Our panel shops mount motor starters, each a breaker with a contactor below it, on three-bar copper systems and wire every one by hand.
We need a busbar adapter for motor starters: it carries one starter in front of the bars and feeds its breaker.

1. Volume: 20,000 a year. Works cost at most €10 each, assembled.
2. Bars: three flat copper bars at 60 mm centres, 12, 15, 20, 25 or 30 mm wide and 5 or 10 mm thick, edges rounded up to 1 mm. One adapter suits them all, with no loose parts to lose.
3. Electrical: 63 A, 690 V AC, 50 Hz; insulation 800 V, impulse 6 kV, pollution degree 3 (IEC 60947-1); 50 kA at 400 V behind the starter's current-limiting breaker. Loss at most 7 W.
4. Width 72 ± 0.5 mm, our panel slot. A 54 mm version will follow and should share tooling.
5. Without starter and wiring: at most 290 mm high and 70 mm deep. Mass with its own wiring at most 400 g.
6. Breaker and contactor each clip onto a 35 × 7.5 mm top-hat profile (IEC 60715), 72 mm long. Their centres can be set from 100 to 170 mm apart, in steps of 3 mm or finer.
7. It arrives ready to connect to the breaker's top box terminals, which take 10 mm² copper, bare for 13 mm. Breakers differ, so the fitter must be able to adjust the reach by hand.
8. It carries a 2.5 kg starter, centre of mass up to 75 mm in front of the profile, and a 100 N screwdriver push on the contactor.
9. It goes on by hand without tools, with at most 150 N, and stays on under a 50 N upward pull. With the bars dead, a screwdriver releases it with at most 15 N.
10. Dry cabinet, air up to 40 °C. There is no earth connection for it, so nothing conductive may be touchable from the front.

**Design reasoning**

Heights are measured forward from the bars' front plane, z upward from the adapter's foot.

**What the bars and the starter demand**

1. **Load cases.** The starter weighs 25 N. With the rail face 34 mm in front of the bars, it tips the adapter with 25 × (34 + 75) = 2.7 N·m. Over the 120 mm between the outer bars that is 23 N. 6 kV and 800 V at pollution degree 3 ask for 5.5 mm of clearance and 10 mm of creepage, with a plastic of CTI 600.

2. **Hang it on, push it down.** Screw clamps would need a tool at each bar. Three hooks go behind the bars and slide down over their upper edges, so one push seats all three poles and the necks rest on the copper.

3. **Contact force: about 50 N a pole.** The bar climbs a 15° lead-in and rubs on two faces. At friction 0.2 the push is 3 × 50 × (tan 26.3° + 0.2) = 104 N. The 150 N limit would be reached at 72 N a pole. 50 N also exceeds the 23 N of tipping.

**Closing the contact force in one moulding**

4. **The spring pushes against the base.** If it pushed against the front carrier, 150 N would pull on plastic snaps for years, and they would creep. Instead, each hairpin spring hooks two ears under ledges of the base, right over the hook. The force runs through ledge, neck and lip. At the lip's notch, 10.6 × 2.6 mm, it gives 6 × 50 × 4.1 / (10.6 × 2.6²) = 17 MPa.

5. **The contact rocks.** It is a copper strip 11 × 2 mm, 63 / 22 = 2.9 A/mm². Its round crest stands 1.4 mm behind the bar plane and is lifted 1.2 mm by the bar, turning 3.9° about the tail end. The crest touches along a line at any angle. The base's floor, an end stop and two carrier posts trap the tail, so a tug on the wiring does not reach the crest.

**Two thicknesses, five widths**

6. **A captive shoe sets the thickness.** The spring rate is estimated at 22 N/mm. Taking up another 5 mm on the spring would add 110 N a pole, far over the limit in 3. Loose spacers get lost. So the throat is 10.2 mm, and a shoe slides down 9.4 mm to put a 5 mm pad in front of the lip. A toothed arm holds either setting.

7. **A stepped latch finds the width.** An adjustable catch would be one more thing to set. A pawl with five ledges swings out under the lowest bar until the right ledge stands 2.2 mm behind the bar's face, past the 1 mm edge radius. Its pivot is 112 mm above the first ledge and 5 mm in front of the ledge's tip. Friction above 5 / 112 = 0.045 therefore keeps a lift from pushing it out, and the spring helps.

**Bringing the current to an adjustable breaker**

8. **Flexible leads.** Rigid copper strips cannot follow different breakers. Each contact is welded to a 10 mm² fine-strand lead with 105 °C insulation, whose end is compacted to 3.6 × 2.8 × 13 mm. Contacts are staggered sideways in walled pockets, so the leads run up side by side and leave at 13 mm pitch.

**Rails that move, with no earth**

9. **Plastic carrier and rails.** A steel carrier plate 54 × 260 × 1.5 mm would weigh 165 g, two fifths of the allowance. Steel rails would be touchable metal without an earth. Both are PA6-GF30 V0, like the other mouldings. Screw holes, grooves and snap seats then come out of the tool, with no bending, tapping or coating to pay for out of the €10.

10. **2.5 mm steps from coarse holes.** Rib holes at 5 mm pitch meet rail holes 7.5 mm apart. One screw fixes each rail; claws under the rib heads stop it lifting. The holes are blind with 1.6 mm left behind them, so no screw reaches live parts. In a 6 mm seat that ended at the trough's floor, the steel head would lie 1.5 mm deep. A fingertip of 4 mm radius dips in 4 − √(4² − 3²) = 1.4 mm, and soft skin could touch it. A 2 mm collar round each seat puts the head 3.5 mm deep, with no plug to lose, and leaves 3 mm of the trough free.

11. **54 + 9 + 9 mm.** Base and carrier are 54 mm wide, and two identical 9 mm side modules make up 72. The 54 mm version keeps the main tools, with exchanged inserts where the module pegs are, and needs a shorter rail.

**Making it at 20,000 a year**

- Base, side module, carrier, cap, rail, shoe and latch: injection moulded, eleven pieces from seven tools. Most walls are about 2 mm and drafted; windows under the hooks, barbs and spring ledges let the tool halves form them.
- Contact: progressive die, tumbled, silver-plated; inner bend radius equals the 2 mm thickness.
- Contact spring: 0.8 mm stainless 301 strip, formed on a multi-slide, bend radius 3.2 mm.
- Latch spring: coiled from 0.7 mm stainless wire.
- Leads: bought cable, cut, stripped, compacted and ultrasonically welded.
- Bought: two 3 × 8 mm blunt thread-forming screws.

**Order of assembly**

1. Compact the lead ends and weld each lead to its contact.
2. Lay contacts and leads in the base. Press each hairpin down its bay and slide it 3.6 mm under the ledges.
3. Drop in the latch and its spring.
4. Pass the leads through the carrier's head and snap the carrier on.
5. Thread the cap over the straight leads and snap it in.
6. Fit the shoes from behind, then the side modules.
7. Slide both rails on from the foot, legs facing each other, and drive the screws.
8. Test resistance, insulation and latching; bend the leads.

**Check against the brief**

1. Cost: not costed. Parts, leads and assembly time must be added up against the €10 before release. Snaps, one tool for both rails, one for both side modules and only two screws serve it.
2. Bars: missed. The geometry fits both thicknesses and all five widths, and the shoes stay captive, but a shoe left up on a 5 mm bar gives no reliable contact and could start a fire. Before release, the shoes must be made to set themselves to the bar's thickness. To be worked out is a return spring that keeps the pad down on a 5 mm bar, yet lets a 10 mm bar lift it within the 150 N push.
3. Electrical: to be tested. Creepage is estimated at 16 mm or more. The leads, 540 mm in all, lose about 63² × 1.28 mΩ = 5.1 W hot; with contacts and joints the estimate is 6.9 W. The 50 kA rating needs a short-circuit test.
4. Width: 72 mm as drawn. That three mouldings side by side keep ± 0.5 mm isn't shown; their tolerances and swelling are to be added up. Shared tooling: met for the main mouldings, with inserts.
5. Size: met, 260 mm high and 27 + 34 = 61 mm deep. Mass: met, 337 g with leads.
6. Rails: met, 35 × 7.5 × 72 mm, centres from 81 to 188.5 mm in 2.5 mm steps.
7. Connection: met, 10 mm² and 13 mm bare, bent by hand.
8. Starter weight: 23 N against 50 N keeps the adapter seated. The top lip carries both, 73 N, which is 25 MPa at its notch for years; its creep when warm and the carrier's snaps under lasting load are to be tested. Screwdriver push: to be tested. The carrier overhangs the base below z = 60. With the lower rail at 34.5, 100 N gives 2,550 N·mm on two ribs of at least 2.9 × 9 mm net: 33 MPa. At the lowest setting, 19.5, it is 52 MPa, and the lowest pair of snaps, 32 mm above the base's edge, takes up to 4,050 / 32 = 127 N.
9. Push-on: 104 N calculated, to be tested. Lift: 50 N on 30 mm bars bends the latch to about 55 MPa, to be tested. Release: 5 to 8 N calculated, to be tested.
10. Touch: missed. Everything in front is plastic except the leads' bare ends, which the breaker's terminals must cover, and the two steel rail screws, which end in blind holes, stay isolated and have their heads out of a finger's reach. On live bars without a breaker, the bare ends could kill. Before release, each lead needs a captive insulating sleeve that covers its end whenever no terminal holds it. To be worked out is how different terminals push it back by 13 mm, and what returns it on a lead bent by hand. The model still lacks the self-setting shoes and the sleeves. Heating at 40 °C: to be tested.

A trade-off I accept, and a risk that stays open:

- At every second rail step the click fingers sit between dimples. They stay bent by 0.45 mm, and the screw alone locks the rail lengthwise.
- The fitter should push on the carrier's head. 150 N pushed through the breaker puts 150 × 75 / 35 = 321 N on a 1 mm rail lip and could raise the top hook to about 64 MPa. Both need a test. Before that, the lip's bending under the breaker's foot must be worked out, and the rail stiffened if it is too weak. The head also needs a moulded mark that shows where to push, which the model lacks.

design.py (build123d, millimetres) builds the pieces and their assembly, and ends with product, the parts list, where each made piece names the folder of its shop programs. Its other words: bodies: what moves as one, the first standing still; joins: how the copies of a body hold; joints: a tree, each at 0 in the pose drawn; after: joints that move first; holds_by: the pair that keeps a setting, or hand, or load; flexible: thin and springy; stops: copies that meet at the end of a range; followers: pushed along until they touch; springs: their two ends; order: each copy with the way it comes from, and how far; show: about six seconds of the product at work; stands: false if it is held, hung or bolted down; mounted: what a wall, door or bench holds; comes_out: pulls right out; part_of: the larger machine; limbs: a latch, tab or flap that bends as part of its piece; carries: the load of its use; yearly: how many are made in a year; spec: the ratings, loads, sizes and flows of such a product; tools: tool points with their payload; harnesses: wires and cables with their ends, holds and runs, cut to length.

FILE: design.py
"""Three-pole 63 A adapter for a 60 mm busbar system, with two rails for a motor starter."""
from math import cos, degrees, dist, radians, sin, tan

from build123d import *


# Sizes that end in _H are heights in front of the bar plane, y = 0; z runs up from the carrier's foot.
WIDTH, LENGTH, MODULE = 72, 260, 9
HALF = WIDTH / 2 - MODULE
DRAFT, WALL, RIB, PLAY, EDGE_R = 0.6, 2, 1.6, 0.2, 0.8

# 60 mm busbar system: bars 12 to 30 x 5 or 10 at 60 centres
BAR_PITCH, BAR_WIDTHS, BAR_THICK, BAR_THIN = 60, (12, 15, 20, 25, 30), 10, 5
TOP_BAR, LEAD_PITCH = 225.5, 13
POLES = [(x, TOP_BAR - i * BAR_PITCH) for i, x in enumerate((-LEAD_PITCH, 0, 2))]  # contact's x and bar's upper edge
AT_POLES = [Location((x, 0, z)) for x, z in POLES]

# Base and side modules
FOOT, BASE_H, PARTING_H, GUARD_H, CHEEK_H = 60, 15, 5, -27, -18
GUARD_TAPER, GUARD_TIP, GUARD_WALL, CHEEK_Z = 1.5, 5, 3.2, 226
PEGS, PEG_D = (68.5, 184), 3.5
PEG_SLIT, PEG_BARB, PEG_SEAT = 1.4, 0.65, 1.1
DOWEL_H, DOWEL_Z, DOWEL_D, DOWEL_HOLE, DOWEL_BORE, DOWEL_LENGTH = -5.5, 236, 5.4, 6, 3, 6
NOTCHES, NOTCH, NOTCH_H, FIN_Z, FIN_H = (76.5, 176), 3.5, 6.5, 180.5, -5
REST_H, MARK_H, MARK, MARK_DEPTH, MARKS = -5, 11, (2, 1.6), 0.25, 39
MODULE_RIBS = (90, 120, 150, FIN_Z, 205, 228)

# Hook and shoe, with z from the bar's upper edge
LIP_H, LIP, LIP_DROP, LIP_RISE, LEAD_IN, NECK, NECK_RISE = -BAR_THICK - PLAY, 4, 9, 7, (0.6, 2.2), 3, 19
SHOE_W, SHOE_BRIDGE, SHOE_ARM, SHOE_LIFT, SHOE_TRAVEL = 10.6, 2.5, 1.3, 4.7, LIP_DROP + 0.4
TOOTH, TOOTH_Z, TOOTH_LENGTH, LAND, GUIDE_X, GUIDE_H = 1.3, -6.6, 2, 0.45, 4.3, (-2.2, -3.8)

# Contact: it rocks on the end of its tail, and its round crest lies on the bar
CONTACT_W, CONTACT_T, CONTACT_R, CONTACT_SLOPES, CONTACT_LIFT = 11, 2, 2, (15, 30), 1.2
CREST_H, CREST_Z, CONTACT_ENDS, WELD_Z = -CONTACT_LIFT - PLAY, -3.5, (-21, 14), 8
POCKET, WINDOW, TAIL_POST = CONTACT_W / 2 + 2 * PLAY, (-17.5, LIP_RISE + 2 * PLAY), (2, 2.5)
CONTACT_TURN, CONTACT_SWING = (round(degrees(h / (CONTACT_ENDS[1] - CREST_Z)), 1) for h in (CONTACT_LIFT, -CREST_H))  # on a bar, and pushed flush
STOP_Z, STOP_ROOT = (-0.2, 1), (-1.2, 4)

# Contact spring: a hairpin between the crest's hollow and two ledges of the base, about 50 N on the bar
LEAF_T, LEAF_R, LEAF_H, LEAF_SLOPES, LEAF_FREE, EAR_X, EAR = 0.8, 3.2, 9.8, (10, 21), 4, 7.4, 3.4
LEAF_OUT, (FRONT_SLOPE, REAR_SLOPE) = LEAF_R + LEAF_T, map(radians, LEAF_SLOPES)
LEAF_REAR = (LEAF_H - LEAF_OUT * cos(REAR_SLOPE) - CREST_H - CONTACT_T) / sin(REAR_SLOPE)
LEAF_Z, EAR_Z = CREST_Z - LEAF_REAR * cos(REAR_SLOPE) + LEAF_OUT * sin(REAR_SLOPE), CREST_Z + EAR / 2
LEAF_FRONT = (EAR_Z - LEAF_Z - LEAF_OUT * sin(FRONT_SLOPE)) / cos(FRONT_SLOPE)
EAR_H = LEAF_H + LEAF_OUT * cos(FRONT_SLOPE) - LEAF_FRONT * sin(FRONT_SLOPE)
BAY, LEDGE_Z, ENTRY_Z = EAR_X + 2 * PLAY, (EAR_Z - EAR - PLAY, EAR_Z), (EAR_Z, EAR_Z + EAR + 3 * PLAY)

# Latch: a two-armed lever, with a ledge for each width of the lowest bar and a paddle behind the head's right window
LATCH_X, LATCH_T, PIVOT_H, PIVOT_Z, PIVOT_D, CATCH, LATCH_REST = 21.2, 4, 2.6, 205, 3, 2.2, (128, 140)
COIL_Z, COIL_SEAT_H, COIL_D, COIL_WIRE, COIL_FREE, COIL_PEG = 180, 7.5, 7, 0.7, 11.7, (4, 2.2)  # 10 N fitted
LEDGES = [POLES[2][1] - width - 3 * PLAY for width in BAR_WIDTHS]
TURNS = [sum(degrees(CATCH / (PIVOT_Z - z)) for z in LEDGES[:i + 1]) for i in range(len(LEDGES))]
LATCH_SWING, LATCH_END = round(TURNS[-1] + 0.3, 1), LEDGES[-1] - 4
ARM_H, PADDLE_H, PADDLE_Z, PADDLE_W = (9.5, 13), (8.2, 10.7), (250.5, 257), 5.5
LATCH_SLOT = LATCH_T / 2 + PLAY
BEARINGS = [(LATCH_X + s * LATCH_SLOT, LATCH_X + s * (LATCH_SLOT + RIB)) for s in (-1, 1)]

# Carrier and lead cap
FLOOR_H, TOP_H, RIB_IN, RIB_OUT, GROOVE_X, GROOVE_H = BASE_H + WALL, 24, 17, 23.5, 22.3, 19.6
ROW_X, HOLE_D, HOLE_PITCH, HOLE_DEPTH, HOLES = 20, 2.4, 5, 7.4, 45
DIMPLE_H, DIMPLE, DIMPLE_DEPTH = 21.7, (2.8, 1.8), 0.7
# side, inner face and span of each snap arm
SNAPS = [(s, 14, (z, z + 10.5)) for z in (86.5, 136, 185.5) for s in (-1, 1)] + [(-1, 21.9, (250.8, 256.2))]
SNAP_ARM, SNAP_SLOT, BARB, BARB_H, BARB_RISE, BARB_HOOK, BARB_WINDOW = 2.1, 2.95, 0.7, FLOOR_H + 0.05, 2, 0.25, 2.2
COLLAR_H, CAP_HALF, CAP_TOP, HEAD_RAMP = 9, 19.8, 258.5, 3
HEAD_WINDOW = (21, 25.3), (250.5, 258.5)  # set out to leave a wall that fills
SLOPE_Z, EXIT_Z, EXIT_D, EXIT_R = (230, 237.5), 253.5, 7.2, 0.5
EXITS = [(i * LEAD_PITCH, EXIT_Z) for i in (-1, 0, 1)]
CAP_SNAP, CAP_BARB, CAP_WALL, LEDGE_H = (241, 249), 0.8, 1.2, BASE_H - 3

# Rail: top-hat 35 x 7.5 to IEC 60715, with z from its middle
HAT, HAT_DEPTH, HAT_LIP, HAT_NECK, RAIL_WALL = 35, 7.5, 1, 27, 2.5
TROUGH, LEG_H = HAT_NECK / 2 - RIB, TOP_H + RAIL_WALL
RAIL_FLOOR_H, FACE_H, CLAW_H = LEG_H + RAIL_WALL, LEG_H + HAT_DEPTH, GROOVE_H - PLAY
LEG_IN, LEG_END, CLAWS = 15.5, -39.5, ((-24, -19), (10.5, 15))
FINGER_WINDOW, FINGER_H, FINGER_T, NUB_Z, NUB, NUB_HALF = (-37.3, -26), (20.5, 22.9), 1.5, -35.5, 0.45, (0.4, 0.8)
RAIL_HOLES, SEAT_D, SEAT_H, SHROUD_H = (4.5, -3), 6, LEG_H - 1, RAIL_FLOOR_H + 2
PRONGS, PRONG, FORK_H, DISC_D, SEAM_X, SEAM_Z = (-8.5, 0), 4.2, 22.5, 18, (18, 25), (-8, 9.5)
UPPER_Z, LOWER_Z = 195.5, 34.5
SCREW_D, SCREW_LENGTH, SCREW_PITCH, SCREW_HEAD = 3, 8, 1.34, (5.3, 2)
SCREWS_Z = (UPPER_Z + RAIL_HOLES[1], LOWER_Z - RAIL_HOLES[1])

# Leads: free lengths, and (x, height, z) along each channel and each hand-bent arch
LEAD_LENGTHS, TIP, TIP_ROUND, TIP_LEAN = (124, 179, 237), (3.6, 2.8, 13), 3.5, 45
CHANNELS = [[], [(0.5, 7, 200), (0.5, 7.5, 236)], [(10.8, 5.5, 141), (12.7, 6, 164), (10.8, 5.5, 191), (LEAD_PITCH, 7, 220), (LEAD_PITCH, 7.5, 236)]]
ARCHES = [[(-13, 46, 267), (-13, 58, 269), (-13, 70, 263), (-13, 74, 252), (-13, 71, 241), (-13, 65, 234), (-13, 54, 227.5)],
          [(0, 42, 266), (1, 53, 266), (2, 65, 261), (2, 70, 250), (2, 68, 239), (3, 63, 233), (4, 54, 227.5)],
          [(19, 38, 266), (22, 48, 268), (25, 61, 262), (26, 67, 250), (27, 65, 241), (28, 59, 233), (28, 53, 227.5)]]
TIPS = [(x, -45, 221) for x in (-13, 4, 28)]

SIDE = Plane((0, 0, 0), x_dir=(0, -1, 0), z_dir=(-1, 0, 0))  # for profiles in (height, z)
ADD, CUT = Mode.ADD, Mode.SUBTRACT


def about(middle, half):
    return middle - half, middle + half


def wider(span, by):
    return span[0] - by, span[1] + by


def pad(xs, zs, start, end, mode=ADD, ends_at=None):
    """A rectangular pad or pocket from height start to height end, narrowing by the draft, or to the span ends_at."""
    wide, deep = abs(xs[1] - xs[0]), abs(end - start)
    lean = deep * tan(radians(DRAFT))
    low, high = (z - zs[0] for z in ends_at or wider(zs, -lean))
    with Locations((sum(xs) / 2, -(start + end) / 2, zs[0])):
        Wedge(wide, deep, zs[1] - zs[0], lean, low, wide - lean, high, rotation=(0, 0, 180 if end > start else 0),
              align=(Align.CENTER, Align.CENTER, Align.MIN), mode=mode)


def across(points, xs, mode=ADD):
    """A profile in (height, z), extruded across the width."""
    with BuildSketch(SIDE.offset(-max(xs))) as profile:
        Polygon(*points, align=None)
    extrude(profile.sketch, abs(xs[1] - xs[0]), mode=mode)


def along(points, side, zs, mode=ADD):
    """A profile in (x, height) on one side, extruded along the length."""
    with BuildSketch(Plane.XY.offset(zs[0])) as profile:
        Polygon(*[(side * x, -h) for x, h in points], align=None)
    extrude(profile.sketch, zs[1] - zs[0], mode=mode)


def rounds(centres, d, start, end, mode=ADD):
    """Pins or holes at (x, z), from height start to height end."""
    with BuildSketch(Plane.XZ.offset(start)) as plan:
        with Locations(*centres):
            Circle(d / 2)
    extrude(plan.sketch, end - start, mode=mode)


def cross_rounds(centres, d, xs, mode=ADD):
    """Pins or holes at (height, z), across the width."""
    with BuildSketch(SIDE.offset(-max(xs))) as plan:
        with Locations(*centres):
            Circle(d / 2)
    extrude(plan.sketch, abs(xs[1] - xs[0]), mode=mode)


def turned(point, pivot, angle):
    """A point in (height, z), turned so that what lies below the pivot comes forward."""
    a, u, v = radians(angle), point[0] - pivot[0], point[1] - pivot[1]
    return pivot[0] + u * cos(a) - v * sin(a), pivot[1] + u * sin(a) + v * cos(a)


def guard_outline():
    """Side outline: guards reach back above and below the bars; the cheek under the upper one has a rest for the top bar."""
    lean = 0.3
    return [(BASE_H, FOOT + lean), (BASE_H, LENGTH - lean), (PARTING_H, LENGTH), (GUARD_H, LENGTH - GUARD_TAPER),
            (GUARD_H, LENGTH - GUARD_TIP), (CHEEK_H - 1, LENGTH - GUARD_TIP - lean), (CHEEK_H, CHEEK_Z + 2 * lean), (REST_H - 1, CHEEK_Z + lean),
            (REST_H, CHEEK_Z - PLAY), (0, CHEEK_Z - lean), (0, FOOT + GUARD_TIP + lean), (GUARD_H, FOOT + GUARD_TIP), (GUARD_H, FOOT + GUARD_TAPER), (PARTING_H, FOOT)]


def throats(mode):
    """The contacts' windows, which run on to the hooks' lips, guides and lead-ins, and the slot for the latch's steps."""
    with Locations(*AT_POLES):
        pad(about(0, POCKET), WINDOW, BASE_H, LIP_H, mode)
        for s in (-1, 1):
            pad((s * (GUIDE_X - PLAY), s * (POCKET - PLAY)), (LIP_RISE, NECK_RISE + PLAY), WALL, GUIDE_H[0], mode)
    for x, z in POLES:
        across([(LIP_H, z - LIP_DROP), (LIP_H, z - LIP_DROP + LEAD_IN[1]), (LIP_H - LEAD_IN[0], z - LIP_DROP)], about(x, SHOE_W / 2), mode)
    pad(about(LATCH_X, LATCH_SLOT + 0.1), (LATCH_END - 1, LATCH_REST[0]), WALL, 0, mode)


def blades(mode):
    """The room under each barb and each ledge, down through the floor. Barbs are hooked, so that a pull draws them in."""
    for s, x, zs in SNAPS:
        pad((s * (x - BARB_WINDOW), s * (x + PLAY)), wider(zs, PLAY), 0, BARB_H, mode)
        along([(x - BARB - PLAY, BARB_H), (x, BARB_H), (x, BARB_H + BARB_HOOK)], s, zs, mode)
    with Locations(*AT_POLES):
        for s in (-1, 1):
            pad((s * (POCKET - 0.55), s * (BAY + 0.15)), wider(LEDGE_Z, 0.4), LIP_H, EAR_H, mode)
    for x, z in POLES:
        low, high = (z + u for u in LEDGE_Z)
        across([(EAR_H, low), (EAR_H, high), (EAR_H + (high - low) * tan(FRONT_SLOPE), low)], about(x, BAY - PLAY), mode)


def make_base():
    with BuildPart() as base:
        for end in (BASE_H, GUARD_H):
            pad(about(0, HALF), wider((FOOT, LENGTH), 1), PARTING_H, end)
        across(guard_outline(), about(0, WIDTH), Mode.INTERSECT)
        pad(about(0, HALF - WALL + PLAY), wider((FOOT, LENGTH), -RIB), BASE_H, WALL, CUT)
        fillet(base.faces().filter_by(Axis.Y).sort_by(Axis.Y)[1].edges(), EDGE_R)
        pad(about(0, HALF - WALL), wider((FOOT, LENGTH), -GUARD_WALL), GUARD_H, 0, CUT)

        # contact pockets, of which the middle one runs on as a lead channel
        pockets = [(z + CONTACT_ENDS[0] - 2 * PLAY, end + CONTACT_ENDS[1]) for (_, z), end in zip(POLES, (TOP_BAR, TOP_BAR, POLES[2][1]))]
        for (x, _), (low, high) in zip(POLES, pockets):
            pad(about(x, POCKET + RIB), (low - RIB, high), WALL, BASE_H - PLAY)
        for (x, _), (low, high) in zip(POLES, pockets):
            pad(about(x, POCKET), (low, high + 1), BASE_H, WALL, CUT)

        with Locations(*AT_POLES):
            # a stop behind the contact's tail, and a bay in which the spring's ears go down and slide under the ledges
            pad(about(0, GUIDE_X - 0.3), (CONTACT_ENDS[1] + PLAY, CONTACT_ENDS[1] + PLAY + WALL), WALL, WALL + CONTACT_T)
            pad(about(0, BAY + RIB), wider((LEDGE_Z[0] - PLAY, ENTRY_Z[1]), RIB), WALL, BASE_H - PLAY)
            pad(about(0, BAY), ENTRY_Z, BASE_H, WALL, CUT)

            # hook: two necks sit on the bar and guide the shoe; the lip reaches behind the bar, notched for the shoe's tooth
            for s in (-1, 1):
                pad((s * (POCKET - 2 * PLAY), s * (POCKET + NECK)), (0, NECK_RISE), 0, LIP_H - LIP)
                pad((s * GUIDE_X, s * (POCKET + 1)), (WINDOW[1], NECK_RISE - PLAY), *GUIDE_H)
            pad(about(0, POCKET + 1), (PLAY, LIP_RISE), LIP_H, LIP_H - LIP)
            pad(about(0, SHOE_W / 2), (-LIP_DROP, 1), LIP_H, LIP_H - LIP)
            high = TOOTH_Z + SHOE_TRAVEL  # the lower notch runs out at the tip, for a screwdriver; the upper one's far side stands above the land, as an end stop
            for zs, deep in (((TOOTH_Z, high), LAND), ((-LIP_DROP, TOOTH_Z), TOOTH + 0.1), ((high - TOOTH_LENGTH, high), TOOTH + 0.1)):
                pad(about(0, POCKET - PLAY), wider(zs, PLAY), LIP_H - LIP, LIP_H - LIP + deep, CUT)
        throats(CUT)

        # slotted bearings for the latch, sunk in the floor so that a lifted adapter pulls it nearly straight
        for xs in (BEARINGS[0], (BEARINGS[1][0], HALF - 1)):
            pad(xs, about(PIVOT_Z, 4), WALL, PIVOT_H + PIVOT_D / 2)
        pad(about(LATCH_X, LATCH_SLOT + RIB + PLAY), about(PIVOT_Z, PIVOT_D / 2 + PLAY), PIVOT_H + PIVOT_D, PIVOT_H - PIVOT_D / 2 - 0.05, CUT)

        # snap arms for the carrier
        for s, x, zs in SNAPS:
            pad((s * (x - BARB - PLAY), s * (x + SNAP_ARM)), zs, WALL, BARB_H + BARB_RISE)
            along([(x - 1, BARB_H + PLAY), (x - 1, BARB_H + BARB_RISE), (x + 0.4, BARB_H + BARB_RISE)], s, zs, CUT)

        for s in (-1, 1):
            # split pegs and a hollow dowel for the side module
            for z in PEGS:
                with BuildPart():
                    r, tip = PEG_D / 2, HALF + MODULE
                    catch = tip - PEG_SEAT + PLAY
                    with BuildSketch(Plane(origin=(0, -PARTING_H, z))):
                        Polygon(*[(s * x, y) for x, y in ((HALF - 1, 0), (tip, 0), (tip, r), (catch + PLAY, r + PEG_BARB),
                                                          (catch, r + PEG_BARB), (catch, r), (HALF - 1, r))], align=None)
                    revolve(axis=Axis((0, -PARTING_H, z), (1, 0, 0)))
                    with Locations((s * tip, -PARTING_H, z)):
                        Box(2 * MODULE, 2 * PEG_D, PEG_SLIT, mode=CUT)
                        Box(4 * MODULE, 0.7 * PEG_D, 2 * PEG_D, mode=Mode.INTERSECT)
            cross_rounds([(DOWEL_H, DOWEL_Z)], DOWEL_D, (s * (HALF - 1), s * (HALF + DOWEL_LENGTH)))
            cross_rounds([(DOWEL_H, DOWEL_Z)], DOWEL_BORE, (s * HALF, s * (HALF + DOWEL_LENGTH)), CUT)
        blades(CUT)
    return base.part


def module_hollows(mode):
    """Pockets between the side module's cross ribs, open to the back."""
    ends = [FOOT + GUARD_WALL - 0.5, *MODULE_RIBS, LENGTH - GUARD_WALL + 0.5]
    for zs in zip(ends, ends[1:]):
        pad(about(0, MODULE / 2 - RIB + 0.1), wider(zs, -0.4), GUARD_H, BASE_H - WALL, mode)


def module_holes(s, mode):
    """Holes in one wall for the base's pegs and dowel, with seats for the barbs, and a row of shallow marks at the ribs' pitch."""
    pegs = [(PARTING_H, z) for z in PEGS]
    cross_rounds(pegs, PEG_D + 2 * PLAY, (s * WALL, s * MODULE / 2), mode)
    cross_rounds(pegs, PEG_D + 2 * PEG_BARB + PLAY, (s * (MODULE / 2 - PEG_SEAT), s * MODULE / 2), mode)
    cross_rounds([(DOWEL_H, DOWEL_Z)], DOWEL_HOLE, (s * WALL, s * MODULE / 2), mode)
    with BuildSketch(SIDE.offset(-s * MODULE / 2)) as marks:
        with Locations((MARK_H, (FOOT + LENGTH) / 2)), GridLocations(0, HOLE_PITCH, 1, MARKS):
            Rectangle(*MARK)
    extrude(marks.sketch, s * MARK_DEPTH, mode=mode)


def make_side_module():
    with BuildPart() as module:
        across(guard_outline(), about(0, MODULE / 2))
        fillet(module.edges().filter_by(Axis.Z).group_by(Axis.Y)[0], EDGE_R)
        pad(about(0, MODULE / 2), about(FIN_Z, 1), 0, FIN_H)
        for z in NOTCHES:
            low, high = about(z, NOTCH / 2)
            across([(NOTCH_H, low), (NOTCH_H, high), (0, high + 0.5), (0, low - WALL), (WALL, low - PLAY)], about(0, MODULE), CUT)
        module_hollows(CUT)
        for s in (-1, 1):
            module_holes(s, CUT)
    return module.part


def pillar_hollows(mode):
    """Pockets in the back of the head's pillars."""
    for s in (-1, 1):
        top = HEAD_WINDOW[1][0] - RIB
        pad((s * (CAP_HALF + RIB), s * (HALF - WALL - RIB)), (CHEEK_Z + RIB, top), BASE_H, TOP_H - WALL, mode, ends_at=(CHEEK_Z + 8, top - 0.1))


def coil_peg(x, h, way):
    """A tapered peg that finds the latch spring's bore."""
    d, high = COIL_PEG
    with Locations((x, -h, COIL_Z)):
        Cone(d / 2, d / 2 - 0.6, high, rotation=(90 * way, 0, 0), align=(Align.CENTER, Align.CENTER, Align.MIN))


def make_carrier():
    with BuildPart() as carrier:
        pad(about(0, HALF), (0, LENGTH), BASE_H, TOP_H)
        fillet(carrier.edges().filter_by(Axis.Z).group_by(Axis.Y)[0], EDGE_R)
        pad(about(0, RIB_IN), (-1, CHEEK_Z + 1), TOP_H, FLOOR_H, CUT)
        pad(about(0, CAP_HALF + 0.05), (CHEEK_Z, CAP_TOP), TOP_H, FLOOR_H, CUT)
        # openings for the leads and the cap's arms
        pad(about(0, RIB_IN + 0.5), (CAP_SNAP[0] - 0.5, CAP_TOP - 0.1), FLOOR_H, BASE_H, CUT)
        pad(about(0, CAP_HALF - 0.05), wider(CAP_SNAP, 0.5), FLOOR_H, BASE_H, CUT)
        pillar_hollows(CUT)
        for s in (-1, 1):
            # rib, with a groove for the rail's claws
            along([(RIB_OUT, TOP_H), (RIB_OUT, GROOVE_H), (GROOVE_X, GROOVE_H), (GROOVE_X, FLOOR_H), (HALF, FLOOR_H), (HALF, TOP_H)], s, (0, CHEEK_Z), CUT)
            # pillar's ramp and window
            across([(FLOOR_H, CHEEK_Z), (TOP_H, CHEEK_Z), (TOP_H, CHEEK_Z + TOP_H - FLOOR_H)], (s * (HALF - HEAD_RAMP), s * HALF), CUT)
            pad([s * x for x in HEAD_WINDOW[0]], HEAD_WINDOW[1], TOP_H, FLOOR_H, CUT)
            # lip inside the base's wall, and ledge for the cap's barb
            pad((s * (HALF - WALL - RIB), s * (HALF - WALL)), (FOOT + WALL, CAP_SNAP[1]), BASE_H, LEDGE_H)
            pad((s * (CAP_HALF - 0.05), s * (CAP_HALF + RIB)), CAP_SNAP, BASE_H, LEDGE_H)
        # slots for the snap arms, of which the middle pair locates it lengthwise; collars lengthen the creepage path to the front
        for i, (s, x, zs) in enumerate(SNAPS):
            if x < RIB_IN:
                pad((s * (x - RIB), s * (x + SNAP_SLOT + RIB)), wider(zs, PLAY + RIB), BASE_H, COLLAR_H)
            pad((s * x, s * (x + SNAP_SLOT)), wider(zs, 0.05 if i in (2, 3) else PLAY), FLOOR_H, COLLAR_H, CUT)
            along([(x, FLOOR_H), (x - BARB - PLAY, FLOOR_H), (x - BARB - PLAY, FLOOR_H - BARB_HOOK)], s, wider(zs, PLAY), CUT)
        # posts that keep each contact's tail down under a pull on its lead, and a stop that keeps its spring from being overbent
        corner = contact_corners(CONTACT_T)[3]
        slope = corner[0] - (corner[1] - STOP_Z[1]) * tan(radians(CONTACT_SLOPES[1]))
        stop_h = turned((slope, STOP_Z[1]), (WALL, CONTACT_ENDS[1]), CONTACT_SWING)[0]
        with Locations(*AT_POLES):
            pad(about(0, 1), STOP_ROOT, BASE_H, stop_h, ends_at=STOP_Z)
            for s in (-1, 1):
                edge, end = POCKET - PLAY, CONTACT_ENDS[1]
                pad((s * (edge - TAIL_POST[0]), s * edge), (end - TAIL_POST[1], end), BASE_H, WALL + CONTACT_T + PLAY)
        # the latch: posts that close its bearings, the peg and room for its spring, and the way to its paddle
        for xs in BEARINGS:
            pad(xs, about(PIVOT_Z, 4), BASE_H, PIVOT_H + PIVOT_D / 2 + PLAY)
        pad((RIB_OUT - 1, HALF), about(COIL_Z, COIL_D / 2 + 1), LEDGE_H, BASE_H, CUT)
        coil_peg(LATCH_X, BASE_H, -1)
        pad(wider(HEAD_WINDOW[0], -0.1), wider(HEAD_WINDOW[1], -0.1), FLOOR_H, BASE_H, CUT)
        # the ribs' blind screw holes, and dimples for the rails' nubs
        rounds([(s * ROW_X, (i + 0.5) * HOLE_PITCH) for i in range(HOLES) for s in (-1, 1)], HOLE_D, TOP_H, TOP_H - HOLE_DEPTH, CUT)
        for s in (-1, 1):
            with BuildSketch(SIDE.offset(-s * RIB_OUT)):
                with Locations(*[(DIMPLE_H, i * HOLE_PITCH) for i in range(1, HOLES)]):
                    Rectangle(*DIMPLE)
            extrude(amount=s * DIMPLE_DEPTH, mode=CUT)
    return carrier.part


def cap_hollow(mode):
    """The room behind the cap's face, and the slits that free its snap arms."""
    pad(about(0, CAP_HALF - 0.15 - CAP_WALL), (SLOPE_Z[0] + 2.8, CAP_TOP + 1), FLOOR_H, TOP_H - WALL, mode, ends_at=(SLOPE_Z[1] + 0.7, CAP_TOP + 0.9))
    for z in wider(CAP_SNAP, 0.6):
        pad(about(0, CAP_HALF + 1), about(z, 0.6), FLOOR_H, TOP_H - WALL, mode)


def make_lead_cap():
    x = CAP_HALF - 0.15
    with BuildPart() as cap:
        pad(about(0, x), wider((CHEEK_Z, CAP_TOP), -0.15), FLOOR_H, TOP_H)
        pad(about(0, RIB_IN), (CHEEK_Z - 1, SLOPE_Z[1]), TOP_H, FLOOR_H, CUT, ends_at=(CHEEK_Z - 0.9, SLOPE_Z[0]))
        cap_hollow(CUT)
        # round exits with rounded mouths, through which the leads pass freely
        rounds(EXITS, EXIT_D, TOP_H, TOP_H - WALL, CUT)
        fillet(cap.edges(Select.LAST).filter_by(GeomType.CIRCLE), EXIT_R)
        # barbs that catch behind the carrier's ledges
        catch = LEDGE_H - PLAY
        for s in (-1, 1):
            along([(x, FLOOR_H), (x + 0.05, catch), (x + CAP_BARB, catch), (x + CAP_BARB, catch - 0.3), (x - 0.4, catch - WALL),
                   (x - CAP_WALL + 0.08, catch - WALL), (x - CAP_WALL, FLOOR_H)], s, CAP_SNAP)
    return cap.part


def leg_window(s, zs, xs, mode, low=CLAW_H):
    """A window through the wall of a rail's leg."""
    along([(xs[0], low), (xs[0], TOP_H), (xs[1], TOP_H), (xs[1], low)], s, zs, mode)


def make_rail():
    neck, under = HAT_NECK / 2, FACE_H - HAT_LIP
    half = [(LEG_H, neck - 0.07), (under, neck), (under, HAT / 2), (FACE_H, HAT / 2), (FACE_H, TROUGH + 0.1), (RAIL_FLOOR_H, TROUGH)]
    with BuildPart() as rail:
        across(half + [(h, -z) for h, z in half[::-1]], about(0, WIDTH / 2))
        pad(about(0, WIDTH / 2), about(0, HAT), LEG_H, FACE_H, Mode.INTERSECT)
        fillet([e for e in rail.edges() if e.length < 2 * HAT_LIP and abs(e.center().Z) > HAT / 2 - PLAY], EDGE_R)
        rounds([(0, 0)], DISC_D, RAIL_FLOOR_H, RAIL_FLOOR_H - 0.5, CUT)
        for x in (-RIB_IN, 0, RIB_IN):  # lining-up marks on the far lip
            pad(about(x, 0.4), (TROUGH, HAT), FACE_H, FACE_H - PLAY, CUT)
        for s in (-1, 1):
            seats = [(s * ROW_X, z) for z in RAIL_HOLES]
            # leg: a plate on the rib, and a wall whose claws hook under the rib's head
            pad((s * LEG_IN, s * HALF), (LEG_END, HAT / 2), LEG_H, TOP_H)
            fillet([e for e in rail.edges() if e.length < RAIL_WALL + PLAY and e.center().Z < LEG_END + PLAY and 0 < s * e.center().X < ROW_X], 2 * EDGE_R)
            pad((s * (RIB_OUT + PLAY), s * (HALF - 0.05)), wider((LEG_END, HAT / 2), -0.05), TOP_H, FLOOR_H + PLAY)
            pad((s * (LEG_IN - 1), s * (RIB_OUT + PLAY)), about(0, CLAWS[1][0] - 0.5), TOP_H, LEG_H, CUT)
            rounds(seats, SEAT_D + 2, SHROUD_H, TOP_H)  # their collars keep fingers off the screw heads
            for zs in CLAWS:
                pad((s * (GROOVE_X + PLAY), s * (HALF - 1)), zs, CLAW_H, FLOOR_H + PLAY)
            for zs in (*CLAWS, FINGER_WINDOW):
                leg_window(s, zs, (RIB_OUT, HALF), CUT)
            # spring finger, whose steep nub clicks into the rib's dimples and holds a contactor's weight
            x, root, (crest, tip) = RIB_OUT + PLAY, FINGER_WINDOW[1], (about(NUB_Z, half) for half in NUB_HALF)
            with BuildSketch(Plane.XZ.offset(FINGER_H[0])):
                Polygon(*[(s * u, z) for u, z in ((x, root), (x + FINGER_T, root), (x + FINGER_T, tip[0]), (x, tip[0]), (RIB_OUT - NUB, crest[0]),
                                                  (RIB_OUT - NUB, crest[1]), (x, tip[1]))], align=None)
            extrude(amount=FINGER_H[1] - FINGER_H[0])
            # screw holes, and the seam round them
            rounds(seats, SEAT_D, SHROUD_H, SEAT_H, CUT)
            rounds(seats, SCREW_D + 0.3, LEG_H, TOP_H, CUT)
            with BuildSketch(Plane.XZ.offset(RAIL_FLOOR_H)):
                for inset, mode in ((0, ADD), (1.2, CUT)):
                    with Locations((s * (sum(SEAM_X) / 2 - inset), sum(SEAM_Z) / 2)):
                        Rectangle(SEAM_X[1] - SEAM_X[0] + 1, SEAM_Z[1] - SEAM_Z[0] + 1 - 2 * inset, mode=mode)
                for z, edge in zip(SEAM_Z, (-TROUGH, TROUGH)):
                    with Locations((s * SEAM_X[0], (z + edge) / 2)):
                        Rectangle(1, abs(edge - z))
            extrude(amount=-1, mode=CUT)
            # forked foot, which the side module backs up under a push
            xs = (s * (WIDTH / 2 - WALL), s * WIDTH / 2)
            pad(xs, wider(PRONGS, PRONG / 2 + 0.5), LEG_H, BASE_H + 2 * PLAY, ends_at=wider(PRONGS, PRONG / 2 - 1))
            pad((s * HALF + s, s * WIDTH), wider(PRONGS, -PRONG / 2), BASE_H, FORK_H, CUT)
    return rail.part


def contact_corners(depth=0):
    """The contact's outline at a depth from its bar side: foot, lead-in slope, crest, slope and welding tail."""
    low, high = (radians(a) for a in CONTACT_SLOPES)
    reach, flat = (CONTACT_R + CONTACT_T - depth) / cos((low + high) / 2), WALL + depth
    h, z = CREST_H + CONTACT_R + CONTACT_T - reach * cos((high - low) / 2), CREST_Z + reach * sin((high - low) / 2)
    return [(flat, CONTACT_ENDS[0]), (flat, z - (flat - h) / tan(low)), (h, z), (flat, z + (flat - h) / tan(high)), (flat, CONTACT_ENDS[1])]


def make_contact():
    back, front = contact_corners(), contact_corners(CONTACT_T)
    with BuildPart() as contact:
        with BuildSketch(SIDE) as profile:
            Polygon(*back, *front[::-1], align=None)
            for corners, radius in ((back[1::2] + front[2:3], CONTACT_R), (front[1::2] + back[2:3], CONTACT_R + CONTACT_T)):
                fillet([v for v in profile.vertices() if any(dist((v.X, v.Y), c) < 0.01 for c in corners)], radius)
        extrude(amount=CONTACT_W / 2, both=True)
    return contact.part


def make_contact_spring():  # the front leg ends in two ears, the other runs down into the contact's crest
    with BuildPart() as spring:
        with BuildSketch(SIDE):
            with BuildLine():
                front = PolarLine((EAR_H, EAR_Z), LEAF_FRONT, LEAF_SLOPES[0] - 90)
                bend = JernArc(front @ 1, front % 1, LEAF_OUT, LEAF_SLOPES[1] - LEAF_SLOPES[0] - 180)
                PolarLine(bend @ 1, LEAF_REAR, direction=bend % 1)
                offset(amount=LEAF_T, side=Side.RIGHT)
            make_face()
        extrude(amount=CONTACT_W / 2, both=True)
        leg = Plane((0, -EAR_H, EAR_Z), x_dir=(1, 0, 0), z_dir=(0, cos(FRONT_SLOPE), -sin(FRONT_SLOPE)))
        with BuildSketch(leg):
            Rectangle(2 * EAR_X, EAR, align=(Align.CENTER, Align.MIN))
        extrude(amount=LEAF_T)
    return spring.part


def make_shoe():  # a pad for thin bars in front of the lip, a toothed spring arm behind it, a nose that runs in the necks' guides
    face, inner = LIP_H + BAR_THICK - BAR_THIN, LIP_H - LIP - PLAY
    back, tooth, top = inner - SHOE_ARM, inner + TOOTH + PLAY, LIP_RISE + SHOE_BRIDGE
    with BuildPart() as shoe:
        with BuildSketch(SIDE):
            Polygon((face, LIP_RISE), (-PLAY, LIP_RISE), (-PLAY, top), (back, top), (back, -LIP_DROP), (back + 0.7, -LIP_DROP), (inner, TOOTH_Z - TOOTH_LENGTH),
                    (tooth, TOOTH_Z - 0.5), (tooth, TOOTH_Z), (inner, TOOTH_Z), (inner, LIP_RISE), (LIP_H, LIP_RISE), (LIP_H, -LIP_DROP),
                    (face - LEAD_IN[0], -LIP_DROP), (face, LEAD_IN[1] - LIP_DROP), align=None)
            with Locations(((face + LIP_H) / 2, (top - LIP_DROP) / 2)), GridLocations(0, 7.5, 1, 2):
                Rectangle(1.7, 6, mode=CUT)
            with Locations((inner + 0.5, LIP_RISE)):  # rounds the arm's root
                Circle(0.5, mode=CUT)
        extrude(amount=SHOE_W / 2)
        draft(shoe.faces().filter_by(Axis.X, reverse=True), SIDE, DRAFT)
        groove = wider(GUIDE_H[::-1], PLAY)
        along([(x, h) for x, hs in ((GUIDE_X - PLAY, groove), (SHOE_W, groove[::-1])) for h in hs], -1, (LIP_RISE, top), CUT)
        mirror(about=SIDE)
    return shoe.part


def make_latch():  # the tip of each ledge catches under its bar while the tread above it lies on the bar's face
    def at_rest(h, z, pressed=LATCH_SWING):
        return turned((h, z), (PIVOT_H, PIVOT_Z), -pressed)

    steps = [(0, LEDGES[0] - PLAY)]
    for z, below, before, turn in zip(LEDGES, LEDGES[1:] + [LATCH_END], [0] + TURNS, TURNS):
        steps += [at_rest(-PLAY - CATCH, z, before), at_rest(-PLAY, below - PLAY, turn)]
    low, high = about(COIL_Z, COIL_D / 2 + 1)
    back = [(PADDLE_H[0], PADDLE_Z[1]), (PIVOT_H, PIVOT_Z + PIVOT_D), (WALL + 2 * PLAY, PIVOT_Z - PIVOT_D), (WALL, LATCH_REST[1]), (WALL, LATCH_REST[0] - 1), (0, LATCH_REST[0] - 10)]
    front = [at_rest(BASE_H, LATCH_END), at_rest(BASE_H - PLAY, LATCH_REST[1]), (ARM_H[0], low - WALL), (COIL_SEAT_H, low), (COIL_SEAT_H, high), (ARM_H[1], high + 6),
             (ARM_H[1], CAP_SNAP[0] - 4), (ARM_H[0], CAP_SNAP[0] - 1), (ARM_H[0], PADDLE_Z[1])]  # it dips under the cap's barb
    with BuildPart() as latch:
        across(back + steps + front, about(0, LATCH_T / 2))
        across([(h, z) for h, zs in zip(PADDLE_H, (PADDLE_Z, PADDLE_Z[::-1])) for z in zs], (-LATCH_T / 2, PADDLE_W - LATCH_T / 2))
        cross_rounds([(PIVOT_H, PIVOT_Z)], PIVOT_D, about(0, LATCH_SLOT + RIB))
        coil_peg(0, COIL_SEAT_H, 1)
    return latch.part


def make_latch_spring():
    with BuildPart() as coil:
        with BuildSketch():
            Circle(COIL_D / 2)
            Circle(COIL_D / 2 - COIL_WIRE, mode=CUT)
        extrude(amount=BASE_H - COIL_SEAT_H)
    return coil.part


def make_lead_tip():
    with BuildPart() as tip:
        Box(*TIP, align=(Align.CENTER, Align.CENTER, Align.MAX))
    return tip.part


def make_rail_screw():
    r, (head, high) = SCREW_D / 2, SCREW_HEAD
    with BuildPart() as screw:
        with BuildSketch(Plane.XZ):
            Polygon((0, -SCREW_LENGTH), (r - 0.4, -SCREW_LENGTH), (r, 0.4 - SCREW_LENGTH), (r, 0), (head / 2, 0), (head / 2, high - 1), (1.8, high), (0, high), align=None)
        revolve(axis=Axis.Z)
        with BuildSketch(Plane.XY.offset(high)):
            for turn in (0, 90):
                Rectangle(3, 0.7, rotation=turn)
        extrude(amount=-1.4, mode=CUT)
    return screw.part


if __name__ == "__main__":
    module, rail, screw, tip = make_side_module(), make_rail(), make_rail_screw(), make_lead_tip()
    contact, spring, shoe = make_contact(), make_contact_spring(), make_shoe()
    assembly = Compound(children=[
        Location() * make_base(),  # Base-1
        *[Location((s * (HALF + MODULE / 2), 0, 0)) * module for s in (-1, 1)],  # Side module
        Location() * make_carrier(),  # Carrier-1
        Location() * make_lead_cap(),  # Lead cap-1
        Location((0, 0, UPPER_Z)) * rail,  # Rail-1
        Location((0, 0, LOWER_Z), (0, 180, 0)) * rail,  # Rail-2
        *[Location((ROW_X, -SEAT_H, z), (90, 0, 0)) * screw for z in SCREWS_Z],  # Rail screw
        *[pole * contact for pole in AT_POLES],  # Contact
        *[pole * spring for pole in AT_POLES],  # Contact spring
        *[pole * shoe for pole in AT_POLES],  # Shoe
        *[Location(at, (TIP_LEAN, 0, 0)) * tip for at in TIPS],  # Lead tip
        Location((LATCH_X, 0, 0)) * make_latch(),  # Latch-1
        Location((LATCH_X, -COIL_SEAT_H, COIL_Z), (90, 0, 0)) * make_latch_spring(),  # Latch spring-1
    ])

GREY, BLACK, FILLED = "#c4c1bc plastic", "#1b1c20 plastic", "PA6-GF30 V0"
FRONT, UP, DOWN, PHASES, SCREW_OUT = [0, -1, 0], [0, 0, 1], [0, 0, -1], list(enumerate(POLES, 1)), 14 * 360  # five turns free a screw, the rest is lifting it out
RAIL_GAP, HEAD_GAP = UPPER_Z - LOWER_Z + 2 * LEG_END, CHEEK_Z - HAT / 2 - UPPER_Z
CLICKS = [(f"click {n}{name}", n, z, way, s) for n, z, way in ((1, UPPER_Z, 1), (2, LOWER_Z, -1)) for name, s in (("a", -1), ("b", 1))]


def each(piece):
    return [f"{piece}-{n}" for n, _ in PHASES]


def lead(n, x, z):
    """One phase: welded to the contact's trapped tail, up its channel, through the cap and arched over to the breaker."""
    way = [*CHANNELS[n - 1], (EXITS[n - 1][0], TOP_H - WALL / 2, EXIT_Z), *ARCHES[n - 1]]
    out = [0, -sin(radians(TIP_LEAN)), cos(radians(TIP_LEAN))]
    return {"name": f"Lead L{n}", "after": f"Contact-{n}",
            "ends": {"weld": {"on": f"Contact-{n}", "by": "weld", "at": [x, -WALL - CONTACT_T - 2, z + WELD_Z], "out": [0, -0.35, 1]},
                     "tip": {"on": f"Lead tip-{n}", "by": "weld", "at": [a - TIP_ROUND * u for a, u in zip(TIPS[n - 1], out)], "out": out}},
            "runs": [["weld", LEAD_LENGTHS[n - 1], *([u, -h, w] for u, h, w in way), "tip"]],
            "wires": [[f"L{n}", "weld.1", "tip.1", "10 mm2 105 C black", 63]]}


product = {
    "name": "Busbar adapter 63 A with two rails",
    "yearly": 20000,
    "part_of": "60 mm busbar system",
    "stands": False,
    "mounted": ["Base-1"],
    "pieces": {
        "Base": {"folder": "base", "material": FILLED, "finish": GREY},
        "Side module": {"folder": "side_module", "material": FILLED, "finish": GREY},
        "Carrier": {"folder": "carrier", "material": FILLED, "finish": GREY},
        "Lead cap": {"folder": "lead_cap", "material": FILLED, "finish": GREY},
        "Rail": {"folder": "rail", "material": FILLED, "finish": BLACK},
        "Rail screw": {"bought": "thread-forming screw for plastics 3x8, pan head PZ1, blunt end", "material": "steel", "finish": "zinc steel",
                       "threads": [{"male": True, "d": SCREW_D, "pitch": -SCREW_PITCH, "from": [0, 0, 0], "to": [0, 0, -SCREW_LENGTH]}]},
        "Contact": {"folder": "contact", "material": "copper ETP", "finish": "silver"},
        "Contact spring": {"folder": "contact_spring", "material": "stainless spring steel 301", "finish": "stainless steel", "flexible": True},
        "Shoe": {"folder": "shoe", "material": FILLED, "finish": GREY},
        "Lead tip": {"folder": "lead_tip", "material": "copper ETP", "finish": "copper"},
        "Latch": {"folder": "latch", "material": FILLED, "finish": GREY},
        "Latch spring": {"folder": "latch_spring", "material": "stainless steel 304", "finish": "stainless steel"},
    },
    "bodies": {"frame": ["Base-1"], "latch": ["Latch-1"],
               **{f"{kind.lower()} {n}": [f"{kind}-{n}"] for kind in ("Contact", "Shoe") for n, _ in PHASES},
               **{f"rail {n}": [f"Rail-{n}"] for n in (1, 2)}, **{f"screw {n}": [f"Rail screw-{n}"] for n in (1, 2)}},
    "joins": [["Carrier-1", "Base-1", "snap"], ["Lead cap-1", "Carrier-1", "snap"], ["Side module-1", "Base-1", "snap"], ["Side module-2", "Base-1", "snap"]],
    "joints": [
        {"name": "latch", "type": "hinge", "on": "frame", "moves": "latch", "at": [LATCH_X, -PIVOT_H, PIVOT_Z], "axis": [-1, 0, 0], "range": [0, LATCH_SWING]},
        *[{"name": f"contact {n}", "type": "hinge", "on": "frame", "moves": f"contact {n}", "at": [x, -WALL, z + CONTACT_ENDS[1]], "axis": [-1, 0, 0],
           "range": [0, CONTACT_SWING], "holds_by": "load"} for n, (x, z) in PHASES],
        *[{"name": f"shoe {n}", "type": "slide", "on": "frame", "moves": f"shoe {n}", "at": [x, -LIP_H, z], "axis": UP,
           "range": [0, SHOE_TRAVEL], "after": {f"detent {n}": SHOE_LIFT}, "holds_by": [f"detent {n}", "Base-1"]} for n, (x, z) in PHASES],
        *[{"name": f"screw {n}", "type": "screw", "on": "frame", "moves": f"screw {n}", "at": [ROW_X, -SEAT_H, z], "axis": FRONT,
           "pitch": SCREW_PITCH, "range": [0, SCREW_OUT], "comes_out": True} for n, z in enumerate(SCREWS_Z, 1)],  # it goes into any hole of the rib
        {"name": "rail 1", "type": "slide", "on": "frame", "moves": "rail 1", "at": [0, -TOP_H, UPPER_Z], "axis": UP,
         "range": [-RAIL_GAP, HEAD_GAP], "after": {"screw 1": SCREW_OUT}, "holds_by": ["Rail-1", "Carrier-1"]},  # with rail 2 off it slides off too
        {"name": "rail 2", "type": "slide", "on": "frame", "moves": "rail 2", "at": [0, -TOP_H, LOWER_Z], "axis": UP,
         "range": [HAT / 2 - LOWER_Z, RAIL_GAP], "after": {"screw 2": SCREW_OUT}, "comes_out": True, "holds_by": ["Rail-2", "Carrier-1"]},  # past the foot it slides off
    ],
    "limbs": [
        *[{"name": f"detent {n}", "of": f"Shoe-{n}", "box": [[-POCKET, LIP - LIP_H - TOOTH - 0.1, -LIP_DROP - 1], [POCKET, LIP - LIP_H + 3, LIP_RISE - 0.1]],
           "at": [x, LIP - LIP_H + PLAY + SHOE_ARM / 2, z + LIP_RISE], "axis": [1, 0, 0], "range": [0, SHOE_LIFT]} for n, (x, z) in PHASES],
        *[{"name": name, "of": f"Rail-{n}", "box": [[s * RIB_OUT - WALL, -FINGER_H[1] - PLAY, NUB_Z - 1], [s * RIB_OUT + WALL, -FINGER_H[0] + PLAY, FINGER_WINDOW[1] - 0.1]],
           "at": [s * way * (RIB_OUT + PLAY + FINGER_T / 2), -DIMPLE_H, z + way * FINGER_WINDOW[1]], "axis": [0, -s, 0], "range": [0, 3.5]} for name, n, z, way, s in CLICKS],
    ],
    "followers": [{"joint": name, "between": [name, "Carrier-1"], "toward": -1} for name, *_ in CLICKS],
    "stops": [{"joint": "latch", "at": 0, "between": ["Latch-1", "Base-1"]}, {"joint": "latch", "at": LATCH_SWING, "between": ["Latch-1", "Carrier-1"]},
              *[{"joint": f"{kind.lower()} {n}", "at": 0, "between": [f"{kind}-{n}", "Base-1"]} for kind in ("Contact", "Shoe") for n, _ in PHASES],
              *[{"joint": f"contact {n}", "at": CONTACT_SWING, "between": [f"Contact-{n}", "Carrier-1"]} for n, _ in PHASES],
              {"joint": "rail 1", "at": HEAD_GAP, "between": ["Rail-1", "Carrier-1"]},
              *[{"joint": f"rail {n}", "at": to, "between": ["Rail-1", "Rail-2"]} for n, to in ((1, -RAIL_GAP), (2, RAIL_GAP))]],
    "springs": [{"copy": "Latch spring-1", "from": ["latch", [LATCH_X, -COIL_SEAT_H, COIL_Z]], "to": ["frame", [LATCH_X, -BASE_H, COIL_Z]]},
                *[{"copy": f"Contact spring-{n}", "from": ["frame", [x, -EAR_H, z + EAR_Z]],
                   "to": [f"contact {n}", [x, -CREST_H - CONTACT_T, z + CREST_Z]]} for n, (x, z) in PHASES]],
    "harnesses": [lead(n, x, z) for n, (x, z) in PHASES],
    "order": [{"put": ["Base-1"]},
              {"put": each("Contact"), "from": FRONT, "travel": 25},
              {"put": each("Contact spring"), "path": [[0, 0, EAR + PLAY], [0, -25, 0]]},
              {"put": ["Latch-1"], "from": FRONT, "travel": 30},
              {"put": ["Latch spring-1"], "from": FRONT, "travel": 20},
              {"put": ["Carrier-1"], "from": FRONT, "travel": 20},
              {"put": each("Lead tip"), "from": FRONT, "travel": 20},  # compacted before the leads are welded, they come through the carrier with them
              {"put": ["Lead cap-1"], "from": FRONT, "travel": 15},  # threaded over the leads' ends while they are straight
              {"put": each("Shoe"), "path": [[0, 0, 19], [0, 25, 0]]},
              {"put": ["Side module-1"], "from": [-1, 0, 0], "travel": 15},
              {"put": ["Side module-2"], "from": [1, 0, 0], "travel": 15},
              {"put": ["Rail-1"], "from": [0, 0, -1], "travel": 220},
              {"put": ["Rail-2"], "from": [0, 0, -1], "travel": 80},
              {"put": ["Rail screw-1", "Rail screw-2"], "from": FRONT, "travel": 20}],
    "show": [{"move": {f"{name} {n}": to for n, _ in PHASES}, "seconds": 0.3} for name, to in (("detent", SHOE_LIFT), ("shoe", SHOE_TRAVEL), ("detent", 0))]
    + [{"move": {"latch": LATCH_SWING}, "seconds": 0.5},
       {"move": {"latch": 0, **{f"contact {n}": CONTACT_TURN for n, _ in PHASES}}, "seconds": 0.5},
       {"move": {"screw 2": SCREW_OUT}, "seconds": 1}, {"move": {"rail 2": 60}, "seconds": 1.3},
       {"move": {"rail 2": 0}, "seconds": 1}, {"move": {"screw 2": 0}, "seconds": 1}],
    "carries": [{"on": ["Rail-1"], "newtons": 13}, {"on": ["Rail-2"], "newtons": 12}],
    "spec": {"volts": 690, "amps": 63, "hz": 50, "ka": 50, "bil_kv": 6, "watts_lost": 6.9, "grams": 337, "size": [WIDTH, None, LENGTH],
             # ka holds behind the starter's breaker; grams includes the leads
             "mates": [*[[f"Rail-{n}", "DIN rail", [0, -FACE_H, z], FRONT] for n, z in ((1, UPPER_Z), (2, LOWER_Z))], ["Base-1", "bars 12 to 30 x 5 or 10 at 60 centres"]],
             "loads": [{"on": "Rail-1", "newtons": 13, "way": DOWN, "at": [0, -FACE_H - 75, UPPER_Z]},  # breaker and contactor, at their centres of mass
                       {"on": "Rail-2", "newtons": 12, "way": DOWN, "at": [0, -FACE_H - 60, LOWER_Z]},
                       {"on": "Rail-1", "newtons": 150, "way": DOWN, "at": [0, -FACE_H - 75, UPPER_Z]},  # pushed onto the bars by the breaker
                       {"on": "Rail-2", "newtons": 100, "way": [0, 1, 0]}],  # a screwdriver in the contactor's terminals
             "swap": {"pull": UP, "grip": "Carrier-1", "release": "latch", "live": False, "tools": True}},  # a screwdriver, straight in through the head's right window
}
